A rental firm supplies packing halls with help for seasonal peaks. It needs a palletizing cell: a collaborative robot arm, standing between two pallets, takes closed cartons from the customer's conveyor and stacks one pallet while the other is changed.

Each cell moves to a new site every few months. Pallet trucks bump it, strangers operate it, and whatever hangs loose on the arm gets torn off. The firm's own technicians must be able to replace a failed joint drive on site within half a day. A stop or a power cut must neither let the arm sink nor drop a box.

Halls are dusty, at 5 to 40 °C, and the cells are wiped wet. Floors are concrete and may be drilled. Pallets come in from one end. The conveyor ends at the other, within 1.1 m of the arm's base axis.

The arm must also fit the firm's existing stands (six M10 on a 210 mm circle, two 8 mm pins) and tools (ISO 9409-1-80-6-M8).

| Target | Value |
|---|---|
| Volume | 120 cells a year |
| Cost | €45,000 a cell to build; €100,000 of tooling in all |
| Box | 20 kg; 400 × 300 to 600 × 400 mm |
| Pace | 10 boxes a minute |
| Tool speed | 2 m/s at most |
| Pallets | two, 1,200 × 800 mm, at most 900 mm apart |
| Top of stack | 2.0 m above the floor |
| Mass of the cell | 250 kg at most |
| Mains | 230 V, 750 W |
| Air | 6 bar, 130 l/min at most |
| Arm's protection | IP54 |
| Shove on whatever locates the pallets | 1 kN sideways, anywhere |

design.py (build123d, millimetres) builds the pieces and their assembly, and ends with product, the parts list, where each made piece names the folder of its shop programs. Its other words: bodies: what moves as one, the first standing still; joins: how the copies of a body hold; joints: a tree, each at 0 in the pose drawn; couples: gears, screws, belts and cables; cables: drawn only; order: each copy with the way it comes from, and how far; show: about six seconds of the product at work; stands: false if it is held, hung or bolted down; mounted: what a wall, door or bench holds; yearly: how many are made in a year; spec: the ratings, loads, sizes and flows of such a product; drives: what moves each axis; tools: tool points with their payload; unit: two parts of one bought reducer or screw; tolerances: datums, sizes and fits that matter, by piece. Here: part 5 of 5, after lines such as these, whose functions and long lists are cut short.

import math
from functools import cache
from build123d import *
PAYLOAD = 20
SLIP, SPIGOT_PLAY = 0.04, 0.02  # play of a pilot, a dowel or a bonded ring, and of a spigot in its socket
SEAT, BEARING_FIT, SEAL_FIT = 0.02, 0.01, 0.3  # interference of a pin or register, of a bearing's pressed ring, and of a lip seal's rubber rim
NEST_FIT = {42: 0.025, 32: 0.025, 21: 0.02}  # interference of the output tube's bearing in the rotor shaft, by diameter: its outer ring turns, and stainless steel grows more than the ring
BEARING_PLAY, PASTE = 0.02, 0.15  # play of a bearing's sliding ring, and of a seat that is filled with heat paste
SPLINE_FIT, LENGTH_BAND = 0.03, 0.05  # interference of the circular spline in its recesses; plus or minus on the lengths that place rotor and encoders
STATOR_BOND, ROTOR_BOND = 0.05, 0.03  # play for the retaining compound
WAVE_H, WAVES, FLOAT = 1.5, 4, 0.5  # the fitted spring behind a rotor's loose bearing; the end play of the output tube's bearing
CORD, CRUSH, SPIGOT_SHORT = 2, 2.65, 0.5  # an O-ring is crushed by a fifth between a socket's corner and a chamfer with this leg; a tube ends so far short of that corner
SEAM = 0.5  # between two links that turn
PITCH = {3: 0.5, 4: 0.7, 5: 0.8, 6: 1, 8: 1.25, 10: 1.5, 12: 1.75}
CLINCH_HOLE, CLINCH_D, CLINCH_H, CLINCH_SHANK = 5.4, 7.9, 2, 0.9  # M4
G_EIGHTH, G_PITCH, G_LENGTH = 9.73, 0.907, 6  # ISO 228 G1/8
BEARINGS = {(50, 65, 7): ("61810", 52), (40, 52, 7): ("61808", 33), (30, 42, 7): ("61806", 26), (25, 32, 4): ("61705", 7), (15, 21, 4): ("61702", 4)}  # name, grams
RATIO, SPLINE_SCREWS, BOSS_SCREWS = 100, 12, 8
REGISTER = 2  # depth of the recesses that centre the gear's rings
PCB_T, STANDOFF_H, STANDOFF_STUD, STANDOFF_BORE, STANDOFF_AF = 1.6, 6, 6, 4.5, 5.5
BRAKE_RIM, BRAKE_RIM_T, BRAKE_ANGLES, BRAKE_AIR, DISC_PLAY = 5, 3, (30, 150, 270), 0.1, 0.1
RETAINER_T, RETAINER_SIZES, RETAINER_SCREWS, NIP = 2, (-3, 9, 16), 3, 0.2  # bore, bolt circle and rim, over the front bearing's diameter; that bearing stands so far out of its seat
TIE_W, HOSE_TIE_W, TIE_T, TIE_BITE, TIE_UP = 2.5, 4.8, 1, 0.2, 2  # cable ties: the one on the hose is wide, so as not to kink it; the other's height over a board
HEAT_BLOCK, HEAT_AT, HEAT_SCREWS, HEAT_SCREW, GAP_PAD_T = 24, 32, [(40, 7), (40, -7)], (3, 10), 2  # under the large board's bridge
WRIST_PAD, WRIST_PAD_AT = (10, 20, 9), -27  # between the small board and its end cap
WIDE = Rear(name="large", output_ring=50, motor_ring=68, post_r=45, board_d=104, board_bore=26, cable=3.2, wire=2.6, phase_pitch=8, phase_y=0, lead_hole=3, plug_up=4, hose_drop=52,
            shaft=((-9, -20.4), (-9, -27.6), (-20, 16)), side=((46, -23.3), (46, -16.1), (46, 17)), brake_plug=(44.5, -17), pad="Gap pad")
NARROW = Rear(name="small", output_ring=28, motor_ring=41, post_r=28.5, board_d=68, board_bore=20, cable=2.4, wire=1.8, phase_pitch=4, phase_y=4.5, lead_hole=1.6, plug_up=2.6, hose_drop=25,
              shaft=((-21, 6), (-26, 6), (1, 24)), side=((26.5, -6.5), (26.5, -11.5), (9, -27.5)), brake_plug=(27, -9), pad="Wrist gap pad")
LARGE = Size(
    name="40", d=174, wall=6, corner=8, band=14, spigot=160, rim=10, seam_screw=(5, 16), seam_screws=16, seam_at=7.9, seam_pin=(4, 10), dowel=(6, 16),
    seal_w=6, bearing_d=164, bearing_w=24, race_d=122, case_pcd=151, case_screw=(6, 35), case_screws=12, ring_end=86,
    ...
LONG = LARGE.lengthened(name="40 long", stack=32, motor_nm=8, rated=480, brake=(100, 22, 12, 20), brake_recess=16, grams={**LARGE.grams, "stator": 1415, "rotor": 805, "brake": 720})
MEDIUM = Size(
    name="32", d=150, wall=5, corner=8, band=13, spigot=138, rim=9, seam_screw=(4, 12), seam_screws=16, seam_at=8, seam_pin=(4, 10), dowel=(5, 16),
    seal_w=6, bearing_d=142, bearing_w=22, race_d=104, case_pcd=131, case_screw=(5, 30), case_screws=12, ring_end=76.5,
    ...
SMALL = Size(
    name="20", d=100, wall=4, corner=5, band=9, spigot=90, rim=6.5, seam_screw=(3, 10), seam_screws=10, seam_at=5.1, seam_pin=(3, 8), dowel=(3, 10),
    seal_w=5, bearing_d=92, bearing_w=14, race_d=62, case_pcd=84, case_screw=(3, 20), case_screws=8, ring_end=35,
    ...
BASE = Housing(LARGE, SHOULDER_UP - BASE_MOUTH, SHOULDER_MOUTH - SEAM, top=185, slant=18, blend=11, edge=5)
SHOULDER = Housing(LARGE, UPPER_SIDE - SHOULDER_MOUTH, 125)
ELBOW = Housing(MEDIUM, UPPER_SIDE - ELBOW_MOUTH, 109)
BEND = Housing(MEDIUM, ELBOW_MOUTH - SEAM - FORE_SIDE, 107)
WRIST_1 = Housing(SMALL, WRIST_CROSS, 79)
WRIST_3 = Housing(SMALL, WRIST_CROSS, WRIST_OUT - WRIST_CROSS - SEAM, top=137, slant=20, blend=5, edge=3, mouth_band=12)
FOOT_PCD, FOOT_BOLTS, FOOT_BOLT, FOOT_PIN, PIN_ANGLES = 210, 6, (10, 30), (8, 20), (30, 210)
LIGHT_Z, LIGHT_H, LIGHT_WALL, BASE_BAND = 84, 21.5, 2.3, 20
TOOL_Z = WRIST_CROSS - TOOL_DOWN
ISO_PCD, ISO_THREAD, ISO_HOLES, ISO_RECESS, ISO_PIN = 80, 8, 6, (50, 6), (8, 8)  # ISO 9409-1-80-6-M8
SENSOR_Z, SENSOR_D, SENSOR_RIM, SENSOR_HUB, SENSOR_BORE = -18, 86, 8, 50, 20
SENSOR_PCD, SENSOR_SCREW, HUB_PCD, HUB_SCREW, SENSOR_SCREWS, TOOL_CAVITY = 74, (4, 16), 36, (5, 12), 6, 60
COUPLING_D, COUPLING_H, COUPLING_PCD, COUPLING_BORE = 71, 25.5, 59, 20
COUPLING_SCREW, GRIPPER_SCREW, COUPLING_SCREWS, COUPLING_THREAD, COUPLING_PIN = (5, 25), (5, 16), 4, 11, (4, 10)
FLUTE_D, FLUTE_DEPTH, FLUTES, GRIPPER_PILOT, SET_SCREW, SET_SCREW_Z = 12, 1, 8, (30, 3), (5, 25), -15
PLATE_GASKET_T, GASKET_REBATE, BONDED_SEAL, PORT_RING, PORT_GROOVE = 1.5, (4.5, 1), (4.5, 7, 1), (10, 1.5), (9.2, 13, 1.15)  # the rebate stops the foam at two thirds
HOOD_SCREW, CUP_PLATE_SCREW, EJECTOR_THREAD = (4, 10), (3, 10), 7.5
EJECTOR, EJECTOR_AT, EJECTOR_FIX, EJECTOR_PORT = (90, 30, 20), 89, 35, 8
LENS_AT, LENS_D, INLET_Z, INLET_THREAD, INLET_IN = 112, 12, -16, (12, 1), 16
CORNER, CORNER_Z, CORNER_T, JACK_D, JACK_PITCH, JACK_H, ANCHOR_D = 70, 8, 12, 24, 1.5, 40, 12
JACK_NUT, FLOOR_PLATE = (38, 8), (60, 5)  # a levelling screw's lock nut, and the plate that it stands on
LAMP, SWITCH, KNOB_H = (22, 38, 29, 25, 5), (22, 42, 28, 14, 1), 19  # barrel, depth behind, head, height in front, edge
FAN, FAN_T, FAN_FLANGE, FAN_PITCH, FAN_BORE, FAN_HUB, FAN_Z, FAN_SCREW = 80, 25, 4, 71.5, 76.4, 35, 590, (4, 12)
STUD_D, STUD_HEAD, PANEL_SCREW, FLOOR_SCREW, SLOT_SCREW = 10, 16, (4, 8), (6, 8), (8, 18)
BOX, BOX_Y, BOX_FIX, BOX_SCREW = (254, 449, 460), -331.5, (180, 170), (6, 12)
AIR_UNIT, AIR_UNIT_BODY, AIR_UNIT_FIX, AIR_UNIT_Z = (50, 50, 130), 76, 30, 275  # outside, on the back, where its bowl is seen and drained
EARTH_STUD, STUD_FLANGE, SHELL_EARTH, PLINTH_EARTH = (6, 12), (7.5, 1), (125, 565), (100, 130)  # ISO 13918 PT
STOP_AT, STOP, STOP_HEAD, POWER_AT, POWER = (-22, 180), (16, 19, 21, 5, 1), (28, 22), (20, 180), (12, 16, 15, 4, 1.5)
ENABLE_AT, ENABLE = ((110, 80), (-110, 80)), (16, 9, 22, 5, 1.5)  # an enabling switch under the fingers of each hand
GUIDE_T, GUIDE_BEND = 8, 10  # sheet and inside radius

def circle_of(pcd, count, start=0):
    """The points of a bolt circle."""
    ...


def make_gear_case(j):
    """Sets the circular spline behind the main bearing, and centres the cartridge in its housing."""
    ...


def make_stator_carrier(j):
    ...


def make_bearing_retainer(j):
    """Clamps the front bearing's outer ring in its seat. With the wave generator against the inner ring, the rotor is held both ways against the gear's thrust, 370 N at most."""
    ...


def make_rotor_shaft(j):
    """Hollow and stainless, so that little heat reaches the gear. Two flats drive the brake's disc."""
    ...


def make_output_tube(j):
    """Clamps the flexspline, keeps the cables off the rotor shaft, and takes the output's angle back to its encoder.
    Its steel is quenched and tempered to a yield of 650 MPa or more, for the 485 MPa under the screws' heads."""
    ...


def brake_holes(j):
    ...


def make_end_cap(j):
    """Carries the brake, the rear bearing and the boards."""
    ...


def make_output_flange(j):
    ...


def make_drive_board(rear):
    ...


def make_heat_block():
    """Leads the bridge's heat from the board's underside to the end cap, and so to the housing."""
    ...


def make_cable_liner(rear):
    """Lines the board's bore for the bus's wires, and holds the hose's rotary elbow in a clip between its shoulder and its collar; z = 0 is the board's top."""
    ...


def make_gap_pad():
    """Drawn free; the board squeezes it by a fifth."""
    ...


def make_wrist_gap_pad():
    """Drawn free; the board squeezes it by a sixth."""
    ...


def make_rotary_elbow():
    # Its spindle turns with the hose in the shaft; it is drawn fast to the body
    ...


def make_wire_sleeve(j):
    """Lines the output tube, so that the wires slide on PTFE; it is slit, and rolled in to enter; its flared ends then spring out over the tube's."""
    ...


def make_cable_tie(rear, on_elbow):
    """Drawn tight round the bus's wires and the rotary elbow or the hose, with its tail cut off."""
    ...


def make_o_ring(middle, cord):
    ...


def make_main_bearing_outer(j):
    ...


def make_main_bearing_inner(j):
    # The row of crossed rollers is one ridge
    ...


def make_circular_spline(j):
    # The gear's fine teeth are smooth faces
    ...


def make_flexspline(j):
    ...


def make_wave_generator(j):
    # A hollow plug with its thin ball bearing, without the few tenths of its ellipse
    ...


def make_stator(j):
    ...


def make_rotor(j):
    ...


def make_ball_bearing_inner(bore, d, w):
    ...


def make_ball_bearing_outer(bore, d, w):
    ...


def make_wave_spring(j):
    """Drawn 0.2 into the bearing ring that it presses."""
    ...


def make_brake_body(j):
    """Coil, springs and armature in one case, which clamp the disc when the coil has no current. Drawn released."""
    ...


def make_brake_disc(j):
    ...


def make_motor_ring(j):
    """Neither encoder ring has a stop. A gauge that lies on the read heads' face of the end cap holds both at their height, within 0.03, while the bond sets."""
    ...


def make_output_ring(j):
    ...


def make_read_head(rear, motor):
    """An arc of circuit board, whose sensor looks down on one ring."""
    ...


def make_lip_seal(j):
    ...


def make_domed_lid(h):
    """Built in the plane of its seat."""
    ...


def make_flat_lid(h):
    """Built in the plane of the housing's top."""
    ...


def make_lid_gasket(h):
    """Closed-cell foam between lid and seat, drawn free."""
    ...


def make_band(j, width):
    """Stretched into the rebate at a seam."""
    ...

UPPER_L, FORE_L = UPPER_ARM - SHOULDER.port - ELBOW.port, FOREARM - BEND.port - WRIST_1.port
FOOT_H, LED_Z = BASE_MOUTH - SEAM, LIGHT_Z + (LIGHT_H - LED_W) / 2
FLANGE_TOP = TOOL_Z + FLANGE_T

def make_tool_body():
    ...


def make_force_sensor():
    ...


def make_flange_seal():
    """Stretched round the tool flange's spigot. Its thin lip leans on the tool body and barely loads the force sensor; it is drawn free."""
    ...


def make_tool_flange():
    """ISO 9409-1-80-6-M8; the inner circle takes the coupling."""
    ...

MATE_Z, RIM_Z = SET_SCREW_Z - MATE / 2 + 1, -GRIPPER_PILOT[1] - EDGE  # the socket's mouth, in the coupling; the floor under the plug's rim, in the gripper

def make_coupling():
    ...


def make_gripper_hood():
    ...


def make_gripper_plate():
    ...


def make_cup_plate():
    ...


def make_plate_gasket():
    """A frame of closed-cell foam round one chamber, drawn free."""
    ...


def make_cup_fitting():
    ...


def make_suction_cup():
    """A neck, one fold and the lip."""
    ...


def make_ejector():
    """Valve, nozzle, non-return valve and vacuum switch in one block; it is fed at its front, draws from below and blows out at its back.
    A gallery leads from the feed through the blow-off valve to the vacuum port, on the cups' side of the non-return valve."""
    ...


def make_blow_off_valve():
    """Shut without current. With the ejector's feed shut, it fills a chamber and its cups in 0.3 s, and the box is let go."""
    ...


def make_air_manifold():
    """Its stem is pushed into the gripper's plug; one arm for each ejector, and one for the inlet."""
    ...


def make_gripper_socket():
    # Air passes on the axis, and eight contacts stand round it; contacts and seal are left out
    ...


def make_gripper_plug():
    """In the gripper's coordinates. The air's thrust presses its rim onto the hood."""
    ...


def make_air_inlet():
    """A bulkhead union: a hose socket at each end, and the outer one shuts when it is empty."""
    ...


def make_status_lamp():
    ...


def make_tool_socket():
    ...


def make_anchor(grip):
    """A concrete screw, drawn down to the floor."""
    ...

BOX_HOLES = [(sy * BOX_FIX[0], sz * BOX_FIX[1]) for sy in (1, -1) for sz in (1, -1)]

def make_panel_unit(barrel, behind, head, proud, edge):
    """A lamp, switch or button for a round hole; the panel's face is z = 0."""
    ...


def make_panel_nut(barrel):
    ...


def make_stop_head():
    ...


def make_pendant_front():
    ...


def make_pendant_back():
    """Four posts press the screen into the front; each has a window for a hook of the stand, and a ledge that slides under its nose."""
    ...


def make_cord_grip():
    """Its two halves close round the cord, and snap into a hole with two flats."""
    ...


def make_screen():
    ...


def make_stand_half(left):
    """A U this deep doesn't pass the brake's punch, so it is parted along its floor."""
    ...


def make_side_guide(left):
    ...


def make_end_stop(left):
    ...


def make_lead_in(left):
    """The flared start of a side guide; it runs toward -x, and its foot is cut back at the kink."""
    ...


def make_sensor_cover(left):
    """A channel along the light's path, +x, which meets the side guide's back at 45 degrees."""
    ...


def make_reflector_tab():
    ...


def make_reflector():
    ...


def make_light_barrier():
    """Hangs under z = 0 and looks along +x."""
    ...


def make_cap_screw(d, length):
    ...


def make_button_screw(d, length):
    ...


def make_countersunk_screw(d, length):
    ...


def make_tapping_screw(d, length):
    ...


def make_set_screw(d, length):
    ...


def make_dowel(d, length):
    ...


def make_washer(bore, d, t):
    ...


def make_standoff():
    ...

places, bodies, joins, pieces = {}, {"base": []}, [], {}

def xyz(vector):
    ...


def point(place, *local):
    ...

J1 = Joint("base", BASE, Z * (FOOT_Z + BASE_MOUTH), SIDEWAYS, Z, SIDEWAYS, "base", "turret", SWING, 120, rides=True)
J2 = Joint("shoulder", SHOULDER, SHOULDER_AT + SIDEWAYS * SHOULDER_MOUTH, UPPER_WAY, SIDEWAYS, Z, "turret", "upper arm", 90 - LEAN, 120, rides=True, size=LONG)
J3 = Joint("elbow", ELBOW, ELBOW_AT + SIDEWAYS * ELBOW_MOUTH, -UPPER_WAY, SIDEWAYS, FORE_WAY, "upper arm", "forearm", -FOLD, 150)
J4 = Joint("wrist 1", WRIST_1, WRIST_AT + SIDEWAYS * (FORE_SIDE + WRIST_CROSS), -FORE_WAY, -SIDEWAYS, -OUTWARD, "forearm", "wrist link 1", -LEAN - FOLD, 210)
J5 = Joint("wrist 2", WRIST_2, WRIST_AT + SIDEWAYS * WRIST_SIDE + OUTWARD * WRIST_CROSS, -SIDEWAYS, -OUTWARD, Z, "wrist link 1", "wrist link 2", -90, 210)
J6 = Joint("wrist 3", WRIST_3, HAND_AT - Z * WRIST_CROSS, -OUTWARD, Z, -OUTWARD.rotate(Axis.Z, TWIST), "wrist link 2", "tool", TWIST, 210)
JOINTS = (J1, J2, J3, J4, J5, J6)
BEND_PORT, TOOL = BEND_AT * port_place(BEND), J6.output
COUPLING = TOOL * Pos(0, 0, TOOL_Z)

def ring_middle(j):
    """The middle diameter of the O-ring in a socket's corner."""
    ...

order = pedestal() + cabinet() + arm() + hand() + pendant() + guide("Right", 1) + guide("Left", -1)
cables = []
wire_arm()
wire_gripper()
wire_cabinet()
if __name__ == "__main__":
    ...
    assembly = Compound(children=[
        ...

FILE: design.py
        *[place * make_output_tube(LARGE) for place in places["Output tube 40"]],  # Output tube 40
        *[place * make_bearing_retainer(LARGE) for place in places["Bearing retainer 40"]],  # Bearing retainer 40
        *[place * make_wire_sleeve(LARGE) for place in places["Wire sleeve 40"]],  # Wire sleeve 40
        *[place * make_ball_bearing_inner(50, 65, 7) for place in places["Bearing 61810 inner ring"]],  # Bearing 61810 inner ring
        *[place * make_ball_bearing_outer(50, 65, 7) for place in places["Bearing 61810 outer ring"]],  # Bearing 61810 outer ring
        *[place * make_ball_bearing_inner(30, 42, 7) for place in places["Bearing 61806 inner ring"]],  # Bearing 61806 inner ring
        *[place * make_ball_bearing_outer(30, 42, 7) for place in places["Bearing 61806 outer ring"]],  # Bearing 61806 outer ring
        *[place * make_stator(LARGE) for place in places["Stator 40"]],  # Stator 40
        *[place * make_rotor(LARGE) for place in places["Rotor 40"]],  # Rotor 40
        *[place * make_wave_generator(LARGE) for place in places["Wave generator 40"]],  # Wave generator 40
        *[place * make_flexspline(LARGE) for place in places["Flexspline 40"]],  # Flexspline 40
        *[place * make_wave_spring(LARGE) for place in places["Wave spring 40"]],  # Wave spring 40
        *[place * make_brake_body(LARGE) for place in places["Brake 40"]],  # Brake 40
        *[place * make_brake_disc(LARGE) for place in places["Brake disc 40"]],  # Brake disc 40
        *[place * make_main_bearing_outer(LARGE) for place in places["Main bearing outer ring 40"]],  # Main bearing outer ring 40
        *[place * make_main_bearing_inner(LARGE) for place in places["Main bearing inner ring 40"]],  # Main bearing inner ring 40
        *[place * make_heat_block() for place in places["Heat block"]],  # Heat block
        *[place * make_gap_pad() for place in places["Gap pad"]],  # Gap pad
        *[place * make_wrist_gap_pad() for place in places["Wrist gap pad"]],  # Wrist gap pad
        *[place * make_circular_spline(LARGE) for place in places["Circular spline 40"]],  # Circular spline 40
        *[place * make_gear_case(LARGE) for place in places["Gear case 40"]],  # Gear case 40
        *[place * make_motor_ring(LARGE) for place in places["Motor encoder ring 40"]],  # Motor encoder ring 40
        *[place * make_output_ring(LARGE) for place in places["Output encoder ring 40"]],  # Output encoder ring 40
        *[place * make_cable_liner(WIDE) for place in places["Cable liner large"]],  # Cable liner large
        *[place * make_cable_liner(NARROW) for place in places["Cable liner small"]],  # Cable liner small
        *[place * make_rotary_elbow() for place in places["Rotary elbow"]],  # Rotary elbow
        *[place * make_cable_tie(WIDE, on_elbow=True) for place in places["Cable tie on elbow, large"]],  # Cable tie on elbow, large
        *[place * make_cable_tie(NARROW, on_elbow=True) for place in places["Cable tie on elbow, small"]],  # Cable tie on elbow, small
        *[place * make_cable_tie(WIDE, on_elbow=False) for place in places["Cable tie on hose, large"]],  # Cable tie on hose, large
        *[place * make_cable_tie(NARROW, on_elbow=False) for place in places["Cable tie on hose, small"]],  # Cable tie on hose, small
        *[place * make_read_head(WIDE, motor=True) for place in places["Motor read head large"]],  # Motor read head large
        *[place * make_read_head(WIDE, motor=False) for place in places["Output read head large"]],  # Output read head large
        *[place * make_standoff() for place in places["Standoff"]],  # Standoff
        *[place * make_drive_board(WIDE) for place in places["Drive board large"]],  # Drive board large
        *[place * make_lip_seal(LARGE) for place in places["Lip seal 40"]],  # Lip seal 40
        *[place * make_output_flange(LARGE) for place in places["Output flange 40"]],  # Output flange 40
        *[place * make_band(LARGE, BASE_BAND) for place in places["Foot band"]],  # Foot band
        *[place * make_band(LARGE, LARGE.band) for place in places["Shoulder band"]],  # Shoulder band
        *[place * make_band(LARGE, LARGE.band) for place in places["Band 40"]],  # Band 40
        *[place * make_rotor_shaft(LONG) for place in places["Rotor shaft 40 long"]],  # Rotor shaft 40 long
        *[place * make_end_cap(LONG) for place in places["End cap 40 long"]],  # End cap 40 long
        *[place * make_output_tube(LONG) for place in places["Output tube 40 long"]],  # Output tube 40 long
        *[place * make_wire_sleeve(LONG) for place in places["Wire sleeve 40 long"]],  # Wire sleeve 40 long
        *[place * make_stator(LONG) for place in places["Stator 40 long"]],  # Stator 40 long
        *[place * make_rotor(LONG) for place in places["Rotor 40 long"]],  # Rotor 40 long
        *[place * make_brake_body(LONG) for place in places["Brake 40 long"]],  # Brake 40 long
        *[place * make_brake_disc(LONG) for place in places["Brake disc 40 long"]],  # Brake disc 40 long
        *[place * make_rotor_shaft(MEDIUM) for place in places["Rotor shaft 32"]],  # Rotor shaft 32
        *[place * make_stator_carrier(MEDIUM) for place in places["Stator carrier 32"]],  # Stator carrier 32
        *[place * make_end_cap(MEDIUM) for place in places["End cap 32"]],  # End cap 32
        *[place * make_output_tube(MEDIUM) for place in places["Output tube 32"]],  # Output tube 32
        *[place * make_bearing_retainer(MEDIUM) for place in places["Bearing retainer 32"]],  # Bearing retainer 32
        *[place * make_wire_sleeve(MEDIUM) for place in places["Wire sleeve 32"]],  # Wire sleeve 32
        *[place * make_ball_bearing_inner(40, 52, 7) for place in places["Bearing 61808 inner ring"]],  # Bearing 61808 inner ring
        *[place * make_ball_bearing_outer(40, 52, 7) for place in places["Bearing 61808 outer ring"]],  # Bearing 61808 outer ring
        *[place * make_ball_bearing_inner(25, 32, 4) for place in places["Bearing 61705 inner ring"]],  # Bearing 61705 inner ring
        *[place * make_ball_bearing_outer(25, 32, 4) for place in places["Bearing 61705 outer ring"]],  # Bearing 61705 outer ring
        *[place * make_stator(MEDIUM) for place in places["Stator 32"]],  # Stator 32
        *[place * make_rotor(MEDIUM) for place in places["Rotor 32"]],  # Rotor 32
        *[place * make_wave_generator(MEDIUM) for place in places["Wave generator 32"]],  # Wave generator 32
        *[place * make_flexspline(MEDIUM) for place in places["Flexspline 32"]],  # Flexspline 32
        *[place * make_wave_spring(MEDIUM) for place in places["Wave spring 32"]],  # Wave spring 32
        *[place * make_brake_body(MEDIUM) for place in places["Brake 32"]],  # Brake 32
        *[place * make_brake_disc(MEDIUM) for place in places["Brake disc 32"]],  # Brake disc 32
        *[place * make_main_bearing_outer(MEDIUM) for place in places["Main bearing outer ring 32"]],  # Main bearing outer ring 32
        *[place * make_main_bearing_inner(MEDIUM) for place in places["Main bearing inner ring 32"]],  # Main bearing inner ring 32
        *[place * make_circular_spline(MEDIUM) for place in places["Circular spline 32"]],  # Circular spline 32
        *[place * make_gear_case(MEDIUM) for place in places["Gear case 32"]],  # Gear case 32
        *[place * make_motor_ring(MEDIUM) for place in places["Motor encoder ring 32"]],  # Motor encoder ring 32
        *[place * make_output_ring(MEDIUM) for place in places["Output encoder ring 32"]],  # Output encoder ring 32
        *[place * make_lip_seal(MEDIUM) for place in places["Lip seal 32"]],  # Lip seal 32
        *[place * make_output_flange(MEDIUM) for place in places["Output flange 32"]],  # Output flange 32
        *[place * make_o_ring(ring_middle(MEDIUM), CORD) for place in places["Seam O-ring 32"]],  # Seam O-ring 32
        *[place * make_band(MEDIUM, MEDIUM.band) for place in places["Band 32"]],  # Band 32
        *[place * make_rotor_shaft(SMALL) for place in places["Rotor shaft 20"]],  # Rotor shaft 20
        *[place * make_stator_carrier(SMALL) for place in places["Stator carrier 20"]],  # Stator carrier 20
        *[place * make_end_cap(SMALL) for place in places["End cap 20"]],  # End cap 20
        *[place * make_output_tube(SMALL) for place in places["Output tube 20"]],  # Output tube 20
        *[place * make_bearing_retainer(SMALL) for place in places["Bearing retainer 20"]],  # Bearing retainer 20
        *[place * make_wire_sleeve(SMALL) for place in places["Wire sleeve 20"]],  # Wire sleeve 20
        *[place * make_ball_bearing_inner(15, 21, 4) for place in places["Bearing 61702 inner ring"]],  # Bearing 61702 inner ring
        *[place * make_ball_bearing_outer(15, 21, 4) for place in places["Bearing 61702 outer ring"]],  # Bearing 61702 outer ring
        *[place * make_stator(SMALL) for place in places["Stator 20"]],  # Stator 20
        *[place * make_rotor(SMALL) for place in places["Rotor 20"]],  # Rotor 20
        *[place * make_wave_generator(SMALL) for place in places["Wave generator 20"]],  # Wave generator 20
        *[place * make_flexspline(SMALL) for place in places["Flexspline 20"]],  # Flexspline 20
        *[place * make_wave_spring(SMALL) for place in places["Wave spring 20"]],  # Wave spring 20
        *[place * make_brake_body(SMALL) for place in places["Brake 20"]],  # Brake 20
        *[place * make_brake_disc(SMALL) for place in places["Brake disc 20"]],  # Brake disc 20
        *[place * make_main_bearing_outer(SMALL) for place in places["Main bearing outer ring 20"]],  # Main bearing outer ring 20
        *[place * make_main_bearing_inner(SMALL) for place in places["Main bearing inner ring 20"]],  # Main bearing inner ring 20
        *[place * make_circular_spline(SMALL) for place in places["Circular spline 20"]],  # Circular spline 20
        *[place * make_gear_case(SMALL) for place in places["Gear case 20"]],  # Gear case 20
        *[place * make_motor_ring(SMALL) for place in places["Motor encoder ring 20"]],  # Motor encoder ring 20
        *[place * make_output_ring(SMALL) for place in places["Output encoder ring 20"]],  # Output encoder ring 20
        *[place * make_read_head(NARROW, motor=True) for place in places["Motor read head small"]],  # Motor read head small
        *[place * make_read_head(NARROW, motor=False) for place in places["Output read head small"]],  # Output read head small
        *[place * make_drive_board(NARROW) for place in places["Drive board small"]],  # Drive board small
        *[place * make_lip_seal(SMALL) for place in places["Lip seal 20"]],  # Lip seal 20
        *[place * make_output_flange(SMALL) for place in places["Output flange 20"]],  # Output flange 20
        *[place * make_o_ring(ring_middle(SMALL), CORD) for place in places["Seam O-ring 20"]],  # Seam O-ring 20
        *[place * make_band(SMALL, SMALL.band) for place in places["Band 20"]],  # Band 20
        *[place * make_tool_body() for place in places["Tool body"]],  # Tool body
        *[place * make_band(SMALL, WRIST_3.mouth_band) for place in places["Tool band"]],  # Tool band
        *[place * make_lid_gasket(BASE) for place in places["Flat lid 40 gasket"]],  # Flat lid 40 gasket
        *[place * make_flat_lid(BASE) for place in places["Flat lid 40"]],  # Flat lid 40
        *[place * make_lid_gasket(SHOULDER) for place in places["Domed lid 40 gasket"]],  # Domed lid 40 gasket
        *[place * make_domed_lid(SHOULDER) for place in places["Domed lid 40"]],  # Domed lid 40
        *[place * make_lid_gasket(ELBOW) for place in places["Domed lid 32 gasket"]],  # Domed lid 32 gasket
        *[place * make_domed_lid(ELBOW) for place in places["Domed lid 32"]],  # Domed lid 32
        *[place * make_lid_gasket(WRIST_1) for place in places["Domed lid 20 gasket"]],  # Domed lid 20 gasket
        *[place * make_domed_lid(WRIST_1) for place in places["Domed lid 20"]],  # Domed lid 20
        *[place * make_lid_gasket(WRIST_3) for place in places["Flat lid 20 gasket"]],  # Flat lid 20 gasket
        *[place * make_flat_lid(WRIST_3) for place in places["Flat lid 20"]],  # Flat lid 20
        *[place * make_tool_flange() for place in places["Tool flange"]],  # Tool flange
        *[place * make_flange_seal() for place in places["Flange seal"]],  # Flange seal
        *[place * make_gripper_hood() for place in places["Gripper hood"]],  # Gripper hood
        *[place * make_air_inlet() for place in places["Air inlet"]],  # Air inlet
        *[place * make_status_lamp() for place in places["Status lamp"]],  # Status lamp
        *[place * make_gripper_plate() for place in places["Gripper plate"]],  # Gripper plate
        *[place * make_o_ring(sum(PORT_RING), PORT_RING[1]) for place in places["Port O-ring"]],  # Port O-ring
        *[place * make_ejector() for place in places["Ejector"]],  # Ejector
        *[place * make_blow_off_valve() for place in places["Blow-off valve"]],  # Blow-off valve
        *[place * make_air_manifold() for place in places["Air manifold"]],  # Air manifold
        *[place * make_washer(*BONDED_SEAL) for place in places["Bonded seal"]],  # Bonded seal
        *[place * make_force_sensor() for place in places["Force sensor"]],  # Force sensor
        *[place * make_tool_socket() for place in places["Tool socket"]],  # Tool socket
        *[place * make_dowel(*COUPLING_PIN) for place in places["Dowel 4x10"]],  # Dowel 4x10
        *[place * make_dowel(*LARGE.dowel) for place in places["Dowel 6x16"]],  # Dowel 6x16
        *[place * make_dowel(*MEDIUM.dowel) for place in places["Dowel 5x16"]],  # Dowel 5x16
        *[place * make_dowel(*SMALL.dowel) for place in places["Dowel 3x10"]],  # Dowel 3x10
        *[place * make_dowel(*SMALL.seam_pin) for place in places["Dowel 3x8"]],  # Dowel 3x8
        *[place * make_coupling() for place in places["Coupling"]],  # Coupling
        *[place * make_gripper_socket() for place in places["Gripper socket"]],  # Gripper socket
        *[place * make_gripper_plug() for place in places["Gripper plug"]],  # Gripper plug
        *[place * make_plate_gasket() for place in places["Plate gasket"]],  # Plate gasket
        *[place * make_cup_plate() for place in places["Cup plate"]],  # Cup plate
        *[place * make_cup_fitting() for place in places["Cup fitting"]],  # Cup fitting
        *[place * make_suction_cup() for place in places["Suction cup"]],  # Suction cup
        *[place * make_stand_half(left=True) for place in places["Left stand half"]],  # Left stand half
        *[place * make_stand_half(left=False) for place in places["Right stand half"]],  # Right stand half
        *[place * make_pendant_back() for place in places["Pendant back"]],  # Pendant back
        *[place * make_pendant_front() for place in places["Pendant front"]],  # Pendant front
        *[place * make_panel_unit(*STOP) for place in places["Stop button"]],  # Stop button
        *[place * make_stop_head() for place in places["Stop button head"]],  # Stop button head
        *[place * make_panel_nut(16) for place in places["Panel nut M16"]],  # Panel nut M16
        *[place * make_panel_unit(*POWER) for place in places["Power button"]],  # Power button
        *[place * make_panel_unit(*ENABLE) for place in places["Enabling switch"]],  # Enabling switch
        *[place * make_panel_nut(12) for place in places["Panel nut M12"]],  # Panel nut M12
        *[place * make_screen() for place in places["Touch screen"]],  # Touch screen
        *[place * make_cord_grip() for place in places["Cord grip"]],  # Cord grip
        *[place * make_side_guide(left=False) for place in places["Right side guide"]],  # Right side guide
        *[place * make_end_stop(left=False) for place in places["Right end stop"]],  # Right end stop
        *[place * make_lead_in(left=False) for place in places["Right lead-in"]],  # Right lead-in
        *[place * make_sensor_cover(left=False) for place in places["Right sensor cover"]],  # Right sensor cover
        *[place * make_reflector_tab() for place in places["Reflector tab"]],  # Reflector tab
        *[place * make_reflector() for place in places["Reflector"]],  # Reflector
        *[place * make_light_barrier() for place in places["Light barrier"]],  # Light barrier
        *[place * make_anchor(GUIDE_T) for place in places["Short anchor"]],  # Short anchor
        *[place * make_side_guide(left=True) for place in places["Left side guide"]],  # Left side guide
        *[place * make_end_stop(left=True) for place in places["Left end stop"]],  # Left end stop
        *[place * make_lead_in(left=True) for place in places["Left lead-in"]],  # Left lead-in
        *[place * make_sensor_cover(left=True) for place in places["Left sensor cover"]],  # Left sensor cover
        *[place * make_cap_screw(12, 35) for place in places["Cap screw M12x35"]],  # Cap screw M12x35
        *[place * make_cap_screw(12, 45) for place in places["Cap screw M12x45"]],  # Cap screw M12x45
        *[place * make_cap_screw(12, 50) for place in places["Cap screw M12x50"]],  # Cap screw M12x50
        *[place * make_cap_screw(8, 18) for place in places["Cap screw M8x18"]],  # Cap screw M8x18
        *[place * make_countersunk_screw(12, 35) for place in places["Countersunk screw M12x35"]],  # Countersunk screw M12x35
        *[place * make_countersunk_screw(4, 12) for place in places["Countersunk screw M4x12"]],  # Countersunk screw M4x12
        *[place * make_button_screw(6, 8) for place in places["Button screw M6x8"]],  # Button screw M6x8
        *[place * make_button_screw(6, 12) for place in places["Button screw M6x12"]],  # Button screw M6x12
        *[place * make_button_screw(4, 8) for place in places["Button screw M4x8"]],  # Button screw M4x8
        *[place * make_button_screw(8, 14) for place in places["Button screw M8x14"]],  # Button screw M8x14
        *[place * make_countersunk_screw(4, 8) for place in places["Countersunk screw M4x8"]],  # Countersunk screw M4x8
        *[place * make_cap_screw(10, 30) for place in places["Cap screw M10x30"]],  # Cap screw M10x30
        *[place * make_cap_screw(10, 25) for place in places["Cap screw M10x25 with thread lock"]],  # Cap screw M10x25 with thread lock
        *[place * make_countersunk_screw(3, 20) for place in places["Countersunk screw M3x20 with thread lock"]],  # Countersunk screw M3x20 with thread lock
        *[place * make_countersunk_screw(3, 16) for place in places["Countersunk screw M3x16 with thread lock"]],  # Countersunk screw M3x16 with thread lock
        *[place * make_countersunk_screw(3, 8) for place in places["Countersunk screw M3x8 with thread lock"]],  # Countersunk screw M3x8 with thread lock
        *[place * make_countersunk_screw(3, 6) for place in places["Countersunk screw M3x6 with thread lock"]],  # Countersunk screw M3x6 with thread lock
        *[place * make_cap_screw(6, 40) for place in places["Cap screw M6x40 with thread lock"]],  # Cap screw M6x40 with thread lock
        *[place * make_button_screw(3, 5) for place in places["Button screw M3x5 with thread lock"]],  # Button screw M3x5 with thread lock
        *[place * make_cap_screw(6, 35) for place in places["Cap screw M6x35 with thread lock"]],  # Cap screw M6x35 with thread lock
        *[place * make_cap_screw(8, 25) for place in places["Cap screw M8x25 with thread lock"]],  # Cap screw M8x25 with thread lock
        *[place * make_countersunk_screw(5, 16) for place in places["Countersunk screw M5x16 with thread lock"]],  # Countersunk screw M5x16 with thread lock
        *[place * make_cap_screw(5, 35) for place in places["Cap screw M5x35 with thread lock"]],  # Cap screw M5x35 with thread lock
        *[place * make_cap_screw(5, 30) for place in places["Cap screw M5x30 with thread lock"]],  # Cap screw M5x30 with thread lock
        *[place * make_cap_screw(6, 20) for place in places["Cap screw M6x20 with thread lock"]],  # Cap screw M6x20 with thread lock
        *[place * make_countersunk_screw(4, 12) for place in places["Countersunk screw M4x12 with thread lock"]],  # Countersunk screw M4x12 with thread lock
        *[place * make_cap_screw(5, 16) for place in places["Cap screw M5x16 with thread lock"]],  # Cap screw M5x16 with thread lock
        *[place * make_cap_screw(3, 25) for place in places["Cap screw M3x25 with thread lock"]],  # Cap screw M3x25 with thread lock
        *[place * make_cap_screw(3, 20) for place in places["Cap screw M3x20 with thread lock"]],  # Cap screw M3x20 with thread lock
        *[place * make_cap_screw(4, 16) for place in places["Cap screw M4x16 with thread lock"]],  # Cap screw M4x16 with thread lock
        *[place * make_countersunk_screw(3, 10) for place in places["Countersunk screw M3x10 with thread lock"]],  # Countersunk screw M3x10 with thread lock
        *[place * make_button_screw(4, 10) for place in places["Button screw M4x10 with thread lock"]],  # Button screw M4x10 with thread lock
        *[place * make_cap_screw(5, 12) for place in places["Cap screw M5x12 with thread lock"]],  # Cap screw M5x12 with thread lock
        *[place * make_cap_screw(5, 25) for place in places["Cap screw M5x25 with thread lock"]],  # Cap screw M5x25 with thread lock
        *[place * make_set_screw(5, 25) for place in places["Set screw M5x25 with thread lock"]],  # Set screw M5x25 with thread lock
        *[place * make_set_screw(8, 10) for place in places["Set screw M8x10 with thread lock"]],  # Set screw M8x10 with thread lock
        *[place * make_button_screw(3, 10) for place in places["Button screw M3x10 with thread lock"]],  # Button screw M3x10 with thread lock
        *[place * make_tapping_screw(2.9, 13) for place in places["Tapping screw 2.9x13"]],  # Tapping screw 2.9x13
    ])

# ================================================================ pieces
GREY, BLUE, STAINLESS = "#85888a paint", "#8fb4d0 plastic", "stainless steel 304"


def made(name, material, finish, folder=None, **more):
    pieces[name] = {"folder": (folder or name).lower().replace(" ", "_").replace("-", "_"), "material": material, "finish": finish, **more}


def bought(name, sold_as, material, finish, grams, *threads, **more):
    pieces[name] = {"bought": sold_as, "material": material, "finish": finish, "grams": round(grams, 1), **({"threads": list(threads)} if threads else {}), **more}


def thread(d, spot, z0, z1, male=False, pitch=None):
    return {"male": male, "d": d, "pitch": pitch or PITCH[d], "from": [*xyz(spot), z0], "to": [*xyz(spot), z1]}


AXIS = (0, 0)
for j in (LARGE, LONG, MEDIUM, SMALL):
    for name, material, finish in (("End cap", "aluminium 6061-T6", "aluminium"), ("Rotor shaft", "stainless steel 303", "stainless steel"), ("Output tube", "alloy steel 42CrMo4", "blackened steel")):
        made(f"{name} {j.name}", material, finish)
    motor = f"frameless servo motor {j.stator_d} x {j.stack}, wound to order for 48 V, {j.motor_nm} N m rated, {j.amps} A peak, {j.rpm} rpm"
    bought(f"Stator {j.name}", motor, "steel", "copper", j.grams["stator"])
    bought(f"Rotor {j.name}", motor, "steel", "blackened steel", j.grams["rotor"])
    brake = "thin spring-applied friction brake for a hollow shaft, {} x {}, {} N m, 24 V, {} W".format(*j.brake)
    bought(f"Brake {j.name}", brake, "steel", "zinc steel", j.grams["brake"], *(thread(j.brake_screw[0], spot, j.z_back, j.z_back - BRAKE_RIM_T) for spot in brake_holes(j)))
    bought(f"Brake disc {j.name}", brake, "aluminium", "blackened steel", j.grams["disc"])
    length = round(j.z_ring - j.z_plate + 2 * j.sleeve_t)
    bought(f"Wire sleeve {j.name}", f"thin-wall PTFE sleeve {j.tube_bore} x {j.sleeve_t}, {length} long, slit, both ends flared", "PTFE", "white plastic", j.tube_bore * j.sleeve_t * length / 148, flexible=True)
for j in (LARGE, MEDIUM, SMALL):
    for name, material, finish in (("Gear case", "aluminium 7075-T6", "aluminium"), ("Stator carrier", "aluminium 6061-T6", "aluminium"), ("Output flange", "aluminium 7075-T6", "aluminium"),
                                   ("Bearing retainer", STAINLESS, "stainless steel")):
        made(f"{name} {j.name}", material, finish)
    made(f"Band {j.name}", "rubber EPDM", "black rubber")
    made(f"Domed lid {j.name}", "PA12", BLUE)
    made(f"Domed lid {j.name} gasket", "foam", "grey rubber")
    gear = f"strain wave gear, cup component set, size {j.name}, ratio {RATIO}, {j.gear_nm} N m rated, {j.peak} N m peak"
    for name, key in (("Circular spline", "spline"), ("Flexspline", "flexspline"), ("Wave generator", "generator")):
        bought(f"{name} {j.name}", gear, "steel", "steel", j.grams[key])
    main = f"crossed roller bearing with bolt holes and dowel slots, to order, {j.boss_bore} x {j.bearing_d} x {j.bearing_w}"
    bought(f"Main bearing outer ring {j.name}", main, "steel", "steel", j.grams["outer"])
    bought(f"Main bearing inner ring {j.name}", main, "steel", "steel", j.grams["inner"], *(thread(j.out_screw[0], spot, j.z_bearing, j.z_case) for spot in circle_of(j.out_pcd, j.out_screws)),
           *(thread(j.boss_screw[0], spot, j.z_case, j.z_bearing) for spot in circle_of(j.boss_pcd, BOSS_SCREWS)))
    bought(f"Wave spring {j.name}", "wave spring washer for a ball bearing, {} x {} x {}, free height {}, at {} high {} N".format(*j.wave[:4], WAVE_H, j.wave[4]), "spring steel", "blackened steel",
           (j.wave[0] ** 2 - j.wave[1] ** 2) * j.wave[2] / 162, flexible=True)
    bought(f"Seam O-ring {j.name}", f"O-ring {j.spigot - 2 * CORD} x {CORD}, NBR", "rubber NBR", "black rubber", j.spigot / 80)
    bought(f"Lip seal {j.name}", f"rotary shaft seal {j.land_d} x {j.bearing_d} x {j.seal_w - 0.5}, NBR, to order", "rubber NBR", "black rubber", j.bearing_d / 8)
    bought(f"Motor encoder ring {j.name}", f"magnetic encoder ring, absolute, {j.hub_d} x {j.rear.motor_ring}", "steel", "blackened steel", j.rear.motor_ring ** 2 / 78)
    bought(f"Output encoder ring {j.name}", f"magnetic encoder ring, absolute, {j.tube_bearing[0]} x {j.rear.output_ring}", "steel", "blackened steel", j.rear.output_ring ** 2 / 92)
for rear in (WIDE, NARROW):
    made(f"Drive board {rear.name}", "FR4", "green")
    made(f"Cable liner {rear.name}", "PA12", "white plastic")
    for name, width in (("elbow", TIE_W), ("hose", HOSE_TIE_W)):
        bought(f"Cable tie on {name}, {rear.name}", f"cable tie {width} x 120, heat-stabilised nylon", "PA6", "black plastic", width / 12, flexible=True)
    for name, ring in (("Motor", rear.motor_ring), ("Output", rear.output_ring)):
        bought(f"{name} read head {rear.name}", f"encoder read head for {ring} mm ring, 20 bit, 5 V, 0.1 A", "FR4", "green plastic", rear.post_r / 8)
for sizes, (code, grams) in BEARINGS.items():
    for ring, share in (("inner", 0.45), ("outer", 0.55)):
        bought(f"Bearing {code} {ring} ring", "thin section ball bearing {}-2RS C3, {} x {} x {}".format(code, *sizes), "steel", "steel", grams * share)
for joint in JOINTS:
    made(f"{joint.title} housing", "aluminium A356", GREY)
for j in (LARGE, SMALL):
    made(f"Flat lid {j.name}", "PA12", "#85888a plastic")
    made(f"Flat lid {j.name} gasket", "foam", "grey rubber")
made("Elbow bend", "aluminium A356", GREY)
made("Shoulder band", "rubber EPDM", "#85888a rubber", folder="Band 40")
made("Light ring", "acrylic", "white plastic")
made("Coupling", "aluminium 6061-T6", "#1c6fae anodised aluminium")
made("Column", "aluminium 6063-T6", "aluminium")
made("Plate gasket", "foam", "black rubber")
made("Arm adapter", "structural steel S355", "zinc steel")
for names, material, finish in (
        (("Upper tube", "Forearm tube"), "aluminium A356", "aluminium"),
        (("Foot", "Tool body", "Tool flange", "Gripper hood", "Gripper plate"), "aluminium 6061-T6", "aluminium"),
        (("Cup plate", "Heat block", "Cable bridge"), "aluminium 5052-H32", "aluminium"),
        (("Foot band", "Tool band"), "rubber EPDM", "black rubber"),
        (("Pendant front", "Pendant back"), "PA12", "#6f9cba plastic"),
        (("Column foot",), "mild steel S235", "zinc steel"),
        (("Front post", "Rear post", "Top rail", "Mounting plate"), "galvanised steel DX51D", "zinc steel"),
        (("Plinth", "Plinth rib", "Column seat", "Corner plate", "Guide block", "Left shell", "Right shell", "Cord hook", "Reflector tab",
          *(f"{side} {name}" for side in ("Left", "Right") for name in ("side guide", "end stop", "lead-in", "sensor cover", "stand half"))), STAINLESS, "stainless steel")):
    for name in names:
        made(name, material, finish)

bought("Clinch nut", "self-clinching nut M4, hardened stainless, for stainless sheet up to HRB 90", "stainless steel", "stainless steel", 0.6, thread(4, AXIS, CLINCH_H, -CLINCH_SHANK))
pieces.update({"Cable gland": {"bought": "GLAND M16", "finish": "black plastic"},
               "Nut M6": {"bought": "ISO4032 M6"}, "Lock nut M4": {"bought": "ISO10511 M4"}, "Port O-ring": {"bought": "ORING {}x{}".format(*PORT_RING)}})
bought("Gap pad", f"thermal gap pad {HEAT_BLOCK} x {HEAT_BLOCK} x {GAP_PAD_T}, insulating, self-adhesive, 3 W/mK", "silicone", "#8a97a8 silicone", 3.4)

bought("Wrist gap pad", "thermal gap pad {} x {} x {}, insulating, self-adhesive, 3 W/mK".format(*WRIST_PAD), "silicone", "#8a97a8 silicone", 5.3)
bought("Bonded seal", "bonded seal M4, {} x {} x {}, nitrile".format(*BONDED_SEAL), "steel", "zinc steel", 0.1)
bought("Rotary elbow", "rotary push-in elbow union on ball bearings, 6 mm tube, 10 bar, 500 rpm", "brass", "chrome", 14)
bought("Standoff", f"board post M3, {STANDOFF_H} high with {STANDOFF_STUD} mm stud, brass", "brass", "brass", 1.4, thread(3, AXIS, 0, -STANDOFF_STUD, True), thread(3, AXIS, STANDOFF_H, STANDOFF_H - STANDOFF_BORE))
bought("Light strip", "LED strip 8 mm, 24 V, 5 W, self-adhesive", "silicone", "white plastic", 12, flexible=True)
bought("Force sensor", "six-axis force-torque sensor, hollow, titanium, 1200 N 110 N m, overload 6 kN 300 N m, 48 V, with a 24 V 2 A tool supply, four outputs and two inputs", "titanium", "stainless steel", 330,
       *(thread(HUB_SCREW[0], spot, FLANGE_TOP - REGISTER, FLANGE_TOP - REGISTER + HUB_SCREW[1]) for spot in circle_of(HUB_PCD, SENSOR_SCREWS)))
bought("Tool socket", "circular connector M8, 8 pins, panel, 30 V, 1.5 A", "brass", "chrome", 4, thread(8, AXIS, 0, -9, True, 0.5))
bought("Flange seal", "lip ring 90 x 96 x 3, EPDM, 40 Shore A, to order", "rubber EPDM", "black rubber", 1.2)
EJECTOR_UNIT = "multistage vacuum ejector with normally open feed valve, normally closed blow-off valve, non-return valve and vacuum switch, 24 V, 4 W, 6 bar, draws 160 l/min, uses 55 l/min, blows off 60 l/min"
bought("Ejector", EJECTOR_UNIT, "PA6", "black plastic", 110, *(thread(HOOD_SCREW[0], (x, 0), 0, EJECTOR_THREAD) for x in (EJECTOR_FIX, -EJECTOR_FIX)))
bought("Blow-off valve", EJECTOR_UNIT, "PA6", "grey plastic", 6)
bought("Air manifold", "push-in distributor, 6 mm stem and three 6 mm ports, 10 bar", "PA6", "black plastic", 7)
bought("Gripper socket", "hybrid connector 20 mm, keyed socket, one 6 mm air line at 10 bar and eight contacts, 30 V, 2 A", "PBT-GF30", "black plastic", 8)
bought("Gripper plug", "hybrid connector 20 mm, keyed plug, one 6 mm air line at 10 bar and eight contacts, 30 V, 2 A", "PBT-GF30", "black plastic", 7)
CUP = "bellows suction cup 50 mm, low, silicone, G1/8 male with sealing ring and 0.8 mm flow restrictor, 66 N"
bought("Air inlet", "self-sealing push-in bulkhead union M12 x 1 with sealing ring, 6 mm tube at both ends, 10 bar", "brass", "blackened steel", 22, thread(INLET_THREAD[0], AXIS, 0, -G_LENGTH - 2, True, INLET_THREAD[1]))
bought("Cup fitting", CUP, "aluminium", "aluminium", 3.5, thread(G_EIGHTH, AXIS, 0, G_LENGTH, True, G_PITCH))
bought("Suction cup", CUP, "silicone", "#e4e6e8 silicone", 9)
bought("Status lamp", "push-in LED indicator 10 mm, 24 V, 0.02 A", "PC", "white plastic", 1)
bought("Levelling screw", "hollow levelling screw M24 x 1.5 x 40, stainless", "stainless steel", "blackened steel", 100, thread(JACK_D, AXIS, JACK_H - 10, 0, True, JACK_PITCH))
bought("Levelling nut", "slotted round lock nut M24 x 1.5, 38 x 8, brass", "brass", "brass", 42, thread(JACK_D, AXIS, 0, JACK_NUT[1], pitch=JACK_PITCH))
bought("Floor plate", "floor plate for a levelling screw, 60 x 13.5 x 5, stainless", "stainless steel", "stainless steel", 106)
bought("Long anchor", "concrete screw 12 x 130, flanged hexagon head", "steel", "blackened steel", 60)
bought("Short anchor", "concrete screw 12 x 90, flanged hexagon head", "steel", "zinc steel", 30)
bought("Gusset", "gusset bracket 58 x 58 x 40 for slot 8, die-cast", "aluminium", "aluminium", 115)
bought("Slot nut", "T-slot nut for profile, slot 8, M8, steel", "steel", "zinc steel", 12, thread(SLOT_SCREW[0], AXIS, 1.2, -6.4))
bought("Hook stud", "headed weld stud 10 x 5, stainless", "stainless steel", "stainless steel", 4.8)
bought("Control box", "robot control box, 100 to 240 V in, 48 V out with electronic fuse at 15 A, and at 40 A for 2 s, with brake resistor, two-channel safety board, fan and 24 V I/O", "steel", "light grey paint", 12000,
       *(thread(BOX_SCREW[0], spot, 0, BOX_SCREW[1]) for spot in BOX_HOLES))
bought("Earth lug", "ring terminal M6 for 2.5 mm2, tinned", "copper", "zinc steel", 1)
bought("Earth stud", "weld stud M6 x 12, ISO 13918 PT, stainless", "stainless steel", "stainless steel", 2.5, thread(EARTH_STUD[0], AXIS, 2, EARTH_STUD[1], True))
for name, grams in (("Fan frame", 43.5), ("Fan rotor", 30)):
    bought(name, f"axial fan {FAN} x {FAN} x {FAN_T}, 24 V, 2.4 W, 64 m3/h", "PBT-GF30", "black plastic", grams)
bought("Lock washer", "serrated lock washer DIN 6798 A 6.4", "spring steel", "zinc steel", 0.3)
bought("Mounting rail", "top hat rail EN 60715, 35 x 7.5", "steel", "zinc steel", 115)
for name, sold_as, grams in (("Mains terminals", "rail terminals for live, neutral and six earths, 230 V, 24 A", 90), ("Circuit breaker", "two-pole circuit breaker C10, 230 V", 220),
                             ("Power supply", "rail power supply 230 V to 24 V, 5 A, 120 W, short-circuit proof", 600),
                             ("Terminal strip", "terminal strip, ten ways, two tiers, 24 V", 120), ("Network switch", "Ethernet switch, five ports, 24 V, 3 W", 250),
                             ("Cell computer", "fanless rail computer, 24 V, 20 W", 750)):
    bought(name, sold_as, "PC", "grey plastic", grams)
bought("Air unit", "filter regulator with lockable hand shut-off valve G1/4, 10 bar", "aluminium", "light grey paint", 380, *(thread(PANEL_SCREW[0], (0, y), 0, PANEL_SCREW[1]) for y in (AIR_UNIT_FIX, -AIR_UNIT_FIX)))
MAIN_SWITCH, SELECTOR = "rotary main switch 22 mm, lockable, two poles and an earth terminal, all shrouded, 230 V, 16 A", "selector switch 22 mm, two positions, 24 V, 2 A"
STOP_BUTTON = "emergency stop button 16 mm, short body, twist release, 2 NC, 24 V"
for name, sold_as, finish, grams, sizes in (("Main switch", MAIN_SWITCH, "black plastic", 45, SWITCH), ("Start selector", SELECTOR, "black plastic", 35, SWITCH),
                                            ("Pallet lamp", "signal lamp 22 mm, LED, 24 V, 0.02 A, high white lens", "white plastic", 25, LAMP),
                                            ("Stop button", STOP_BUTTON, "#c8201c plastic", 10, STOP), ("Power button", "panel push button 12 mm, momentary, 24 V, 2 A", "chrome", 8, POWER)):
    bought(name, sold_as, "PC", finish, grams, thread(sizes[0], AXIS, 0, -sizes[1], True, 1))
    bought(f"Panel nut M{sizes[0]}", f"panel nut M{sizes[0]} x 1", "PA6", "black plastic", sizes[0] / 12, thread(sizes[0], AXIS, 0, -4, pitch=1))
bought("Enabling switch", "three-position enabling switch 16 mm, short body, two channels, 24 V, 1 A", "PC", "black plastic", 9, thread(ENABLE[0], AXIS, 0, -ENABLE[1], True, 1))
bought("Main switch knob", MAIN_SWITCH, "PC", "black plastic", 10)
bought("Start selector knob", SELECTOR, "PC", "black plastic", 10)
bought("Stop button head", STOP_BUTTON, "PC", "#d8201c plastic", 6)
bought("Touch screen", "touch panel computer 12 inch, 24 V, 12 W", "glass", "white plastic", 1100)
bought("Blind grommet", "blind rubber grommet for a 22 mm hole, 1.5 mm panel", "rubber", "black rubber", 2.5)
bought("Supply grommet", "rubber grommet for a 32 mm hole, 32 x 26, 5 mm panel", "rubber", "black rubber", 3.5)
bought("Split bush", "split cable bush for a 25 mm hole, for a 10 mm and a 6 mm line", "rubber", "black rubber", 8)
bought("Cord grip", "snap-in cord grip in two halves, for a 6 mm cord and a 12 mm hole with flats", "PA6", "black plastic", 1.6)
bought("Light barrier", "retro-reflective light barrier, 24 V, 0.03 A", "PC", "black plastic", 40, thread(FLOOR_SCREW[0], AXIS, 0, -FLOOR_SCREW[1]))
bought("Reflector", "self-adhesive reflector 40 mm", "acrylic", "white plastic", 4)


def hinges(joint):
    at, axis = point(joint.place, 0, 0, 0), xyz(joint.axis)
    return [{"name": joint.name, "type": "hinge", "on": joint.on, "moves": joint.moves, "at": at, "axis": axis, "range": [round(end - joint.angle, 1) for end in (-360, 360)]},
            {"name": joint.rotor, "type": "hinge", "on": joint.case, "moves": joint.rotor, "at": at, "axis": axis}]


def held(*features, datums=(), faces=()):
    """What is held closer than turning and milling usually do: diameters as (d, z, band) or (d, z, band, coaxiality); datums, and faces that are placed from the first, as (d, z)."""
    def at(d, z):
        return [0, round(-d / 2, 4), round(z, 4)]

    sizes = [{"at": at(d, z), "size": fit, **({"position": zone[0]} if zone else {})} for d, z, fit, *zone in features]
    return {"general": "ISO 2768-mK", **({"datums": [at(*datum) for datum in datums]} if datums else {}), "features": sizes + [{"at": at(*face), "place": LENGTH_BAND} for face in faces]}


def with_port(sizes, h):
    """Adds the side socket's bore."""
    sizes["features"].append({"at": [h.port - h.size.band, -h.size.spigot / 2, h.cross], "size": "H8"})
    return sizes


def spigot_fit(j, z):
    return j.spigot - SPIGOT_PLAY, z, "h7"


tolerances = {f"{joint.title} housing": with_port(held((joint.size.bearing_d, joint.size.z_case, "H8"), (joint.size.pilot, joint.size.z_seat + 2, "H8")), joint.housing) for joint in JOINTS}
tolerances.update({"Elbow bend": with_port(held((MEDIUM.spigot, MEDIUM.band, "H8")), BEND), "Foot": held((LARGE.spigot, FOOT_H - LARGE.band, "H8")),
                   "Upper tube": held(spigot_fit(LARGE, -1.5), spigot_fit(MEDIUM, UPPER_L + 1.5)), "Forearm tube": held(spigot_fit(MEDIUM, -1.5), spigot_fit(SMALL, FORE_L + 1.5))})
# With these fits the wave generator runs within 0.025 of the circular spline's centre; with these lengths the encoder rings need no more than 0.4 of their room.
for j in (LARGE, LONG, MEDIUM, SMALL):
    journal, seat, tail = j.rotor_bearing[0] + BEARING_FIT, j.rotor_bearing[1] + BEARING_PLAY, j.tube_bearing[0] - BEARING_PLAY
    tolerances[f"Rotor shaft {j.name}"] = held((j.hub_d + j.tight, j.z_spline + 3, "js6", 0.01), (journal, j.z_front + 2, "js6"), (journal, j.z_rear + 2, "js6"),
                                               (j.rotor_bore - ROTOR_BOND, j.z_stack + 5, "h7"), (j.tube_bearing[1] - NEST_FIT[j.tube_bearing[1]], j.z_shaft - 2, "JS6"),
                                               datums=[(journal + 0.7, j.z_web), (journal, j.z_front + 2)], faces=[(journal + 0.7, j.z_rear), (j.hub_d - 1.5, j.z_shaft)])
    tolerances[f"Output tube {j.name}"] = held((j.boss_bore - SEAT, j.z_bearing + 2, "h7"), (tail, j.z_shaft - 2, "js6"),
                                               datums=[(j.boss_bore + 1, j.z_case + j.boss_t), (j.boss_bore - SEAT, j.z_bearing + 2)], faces=[((j.tube_bore + tail) / 2, j.z_ring)])
    tolerances[f"End cap {j.name}"] = held((seat, j.z_rear + 2, "JS7"), (j.cap_d - SLIP, j.z_cap + 1, "h7"), (j.brake_rim + SLIP, j.z_back - 0.5, "H8"),
                                           datums=[(j.cap_d - 3, j.z_cap), (j.cap_d - SLIP, j.z_cap + 1)], faces=[(j.rear.motor_ring + 4, j.z_head), (seat - 1, j.z_lip + WAVE_H)])
for j in (LARGE, MEDIUM, SMALL):
    seat, recess, register = j.rotor_bearing[1] - BEARING_FIT, j.spline_d - SPLINE_FIT, j.register - SEAT
    land = [(j.pilot - PASTE, j.z_carrier + 2, "h8")] * (j.ring_end > j.z_carrier)
    tolerances[f"Stator carrier {j.name}"] = held((seat, j.z_front + 2, "JS6", 0.025), (j.stator_d + STATOR_BOND, j.z_stack + 5, "H7"), (j.cap_d, j.z_cap + 1, "H7"), (recess, j.z_carrier - 1, "JS6"), *land,
                                                  datums=[(recess - 2, j.z_carrier), (recess, j.z_carrier - 1)], faces=[(seat - 0.5, j.z_front), (seat + 3, j.z_web - NIP), (j.cap_d - 0.25, j.z_cap)])
    tolerances[f"Gear case {j.name}"] = held((recess, j.z_spline + 1, "JS6", 0.03), (register, j.z_case + 1, "H7"), (j.pilot - SPIGOT_PLAY, j.z_seat + 2, "h7"),
                                             datums=[(j.register + 2, j.z_case), (register, j.z_case + 1)], faces=[(recess - 2, j.z_spline)])
    tolerances[f"Output flange {j.name}"] = held(spigot_fit(j, -SEAM - 1.5), (j.boss_bore, j.z_bearing - 2, "H7"))
tolerances.update({"Tool body": held((SMALL.boss_bore, SMALL.z_bearing - 2, "H7"), (SENSOR_D + SLIP, SENSOR_Z - 1, "H8")),
                   "Tool flange": held((ISO_RECESS[0], TOOL_Z + 2, "H7"), (SENSOR_HUB + SLIP, FLANGE_TOP - 1, "H8")),
                   "Coupling": held((ISO_RECESS[0] - SLIP, 1.5, "h7"), (GRIPPER_PILOT[0] - SLIP, -COUPLING_H - 1.5, "h7"), (COUPLING_BORE, SET_SCREW_Z, "H8")),
                   "Gripper hood": held((GRIPPER_PILOT[0], RIM_Z / 2, "H8"))})
tolerances["Tool flange"]["features"].append({"at": [-(ISO_PCD + ISO_PIN[0]) / 2, 0, TOOL_Z + 2], "size": "H7"})

product = {
    "name": "Cobot palletizing cell",
    "yearly": 120,
    "pieces": pieces,
    "bodies": bodies,
    "joins": joins,
    # The ranges are those of the joints alone; the controller keeps the links off each other and off the cabinet.
    "joints": [hinge for joint in JOINTS for hinge in hinges(joint)],
    "couples": [{"follows": joint.rotor, "drive": joint.name, "ratio": RATIO if joint.rides else -RATIO, "between": joint.generator + joint.flexspline, "unit": True} for joint in JOINTS],
    # rated: what the motor gives for good at 65% in the gear (455, 520, 280 and 81 N m), within the gear's limit on average torque (484, 484, 281 and 64 N m); peak: the gear's repeated peak.
    # Duty: ten boxes of 20 kg a minute, within 1.15 m of the column. The farthest asks 500 N m of the shoulder, which its motor gives for good; the empty returns keep the gear's average under rated.
    # Further out, shoulder, elbow and wrist 1 work between rated and peak: the controller then cuts acceleration and picks a minute to suit. It holds the tool to 2 m/s everywhere.
    # From that speed at full stretch, the half-second stop asks 1000 N m of the shoulder, and its brake alone stops the tool in 0.2 m.
    "drives": [{"joint": joint.name, "by": joint.stator + joint.magnets, "rated": joint.size.rated, "peak": joint.size.peak, "speed": joint.speed, "brake": True} for joint in JOINTS],
    "tools": [{"on": "Tool flange-1", "at": point(COUPLING, 0, 0, 0), "payload_kg": PAYLOAD}],
    # Mains, 230 V 10 A: gland, main switch on the rear post, mains terminals, breaker; from there to the control box and the 24 V supply. The shells carry only 24 V and earth.
    # Earth: from the mains terminals a wire each to the control box, the mounting plate, the plinth and both shells.
    # 48 V, 15 A lasting and 40 A for 2 s, fused in the control box: arm cable (10 mm), which is unplugged there; then from drive board to drive board
    # plus and minus (4 mm2 on XT60 plugs to the elbow's board; beyond it, behind an electronic fuse that only this board has and that cuts at 30 A, 1.5 mm2 FEP wire, with XT30 plugs for 15 A lasting at the wrists' boards)
    # and a data lead on JST GH plugs: RS-485 and the permit line.
    # Each drive board: six MOSFETs and three phase wires for its motor, soldered through the board (2.5 mm2; in the wrists 0.75 mm2, PTFE),
    # two switches in series and a pair for its brake (24 V by pulsing), 5 V and a lead for each read head.
    # The boards limit the phase current to 53, 39 or 14 A rms. At 0.25, 0.2 or 0.14 N m an ampere, less a seventh for saturation, and 65% in the gear, that is each gear's peak torque.
    # A second controller on each board reads the output encoder, and two phase currents through amplifiers of its own with a fixed gain; a faulty shunt shows in the sum of the three phases.
    # Its readings go to the safety board through the first controller, under their own checksum. Bridge and brake have current only while both controllers and the permit line agree.
    # 24 V, 2 A at the tool: the force sensor feeds the tool socket and the gripper. The gripper's eight contacts are 24 V, 0 V, and for each ejector its feed valve, its blow-off valve,
    # and its vacuum switch, which also lights its lamp. The light strip has a 24 V pair in the arm cable.
    # 24 V, 5 A: rail supply, terminal strip; network switch, cell computer, cabinet fan, and through the control box's I/O two light barriers, two pallet lamps and the start selector.
    # Stop: both contacts of the pendant's button, and of its enabling switches, run in the pendant cable to the control box's safety board. The drives ramp down for half a second at most;
    # then it drops the permit line and the 48 V. Without either the bridges are off and the springs close the brakes, which may do so at full speed.
    # No valve in the air's way shuts without power, no blow-off valve opens without it, and each ejector has a non-return valve, so neither a stop nor a mains failure drops the box.
    # To let go, the controller shuts the feed valves and opens the blow-off valves, and lifts off only when both vacuum switches have fallen.
    # Air, 6 bar, 110 l/min: air unit, gland, a 6 mm hose up the column and through the hollow shafts with a rotary elbow in each joint, connector, manifold, two ejectors; or from outside at the gripper's inlet.
    # Cooling air: under the plinth's skirt, up through two slots, past the control box with its own fan, and out through the cabinet fan.
    # Several cores or parallel wires are drawn as one, and plugs are left out
    "cables": cables,
    "order": order,
    "tolerances": tolerances,
    "show": [
        {"move": {"base": -30, "shoulder": -12, "elbow": 4, "wrist 1": -8, "wrist 3": -30}, "seconds": 1},
        {"move": {"base": 40, "shoulder": 8, "elbow": 12, "wrist 1": 20, "wrist 2": 25, "wrist 3": 90}, "seconds": 1.2},
        {"move": {"base": 25, "shoulder": -50, "elbow": 22, "wrist 1": -28, "wrist 2": 0, "wrist 3": 180}, "seconds": 1.3},
        {"move": {"base": -50, "shoulder": 0, "elbow": 10, "wrist 1": 10, "wrist 3": -190}, "seconds": 1.8},
        {"move": {"base": 0, "shoulder": 0, "elbow": 0, "wrist 1": 0, "wrist 3": 0}, "seconds": 1}],
    "stands": False,  # it would tip at full reach unless it is anchored
    "mounted": [f"{name}-{k + 1}" for name in ("Long anchor", "Short anchor", "Levelling screw", "Floor plate") for k in range(len(places[name]))],
    "spec": {"grams": 222000, "volts": 230, "watts": 750, "mates": [["Tool flange-1", f"PCD {ISO_PCD}"], ["Foot-1", f"PCD {FOOT_PCD}"]]},
}
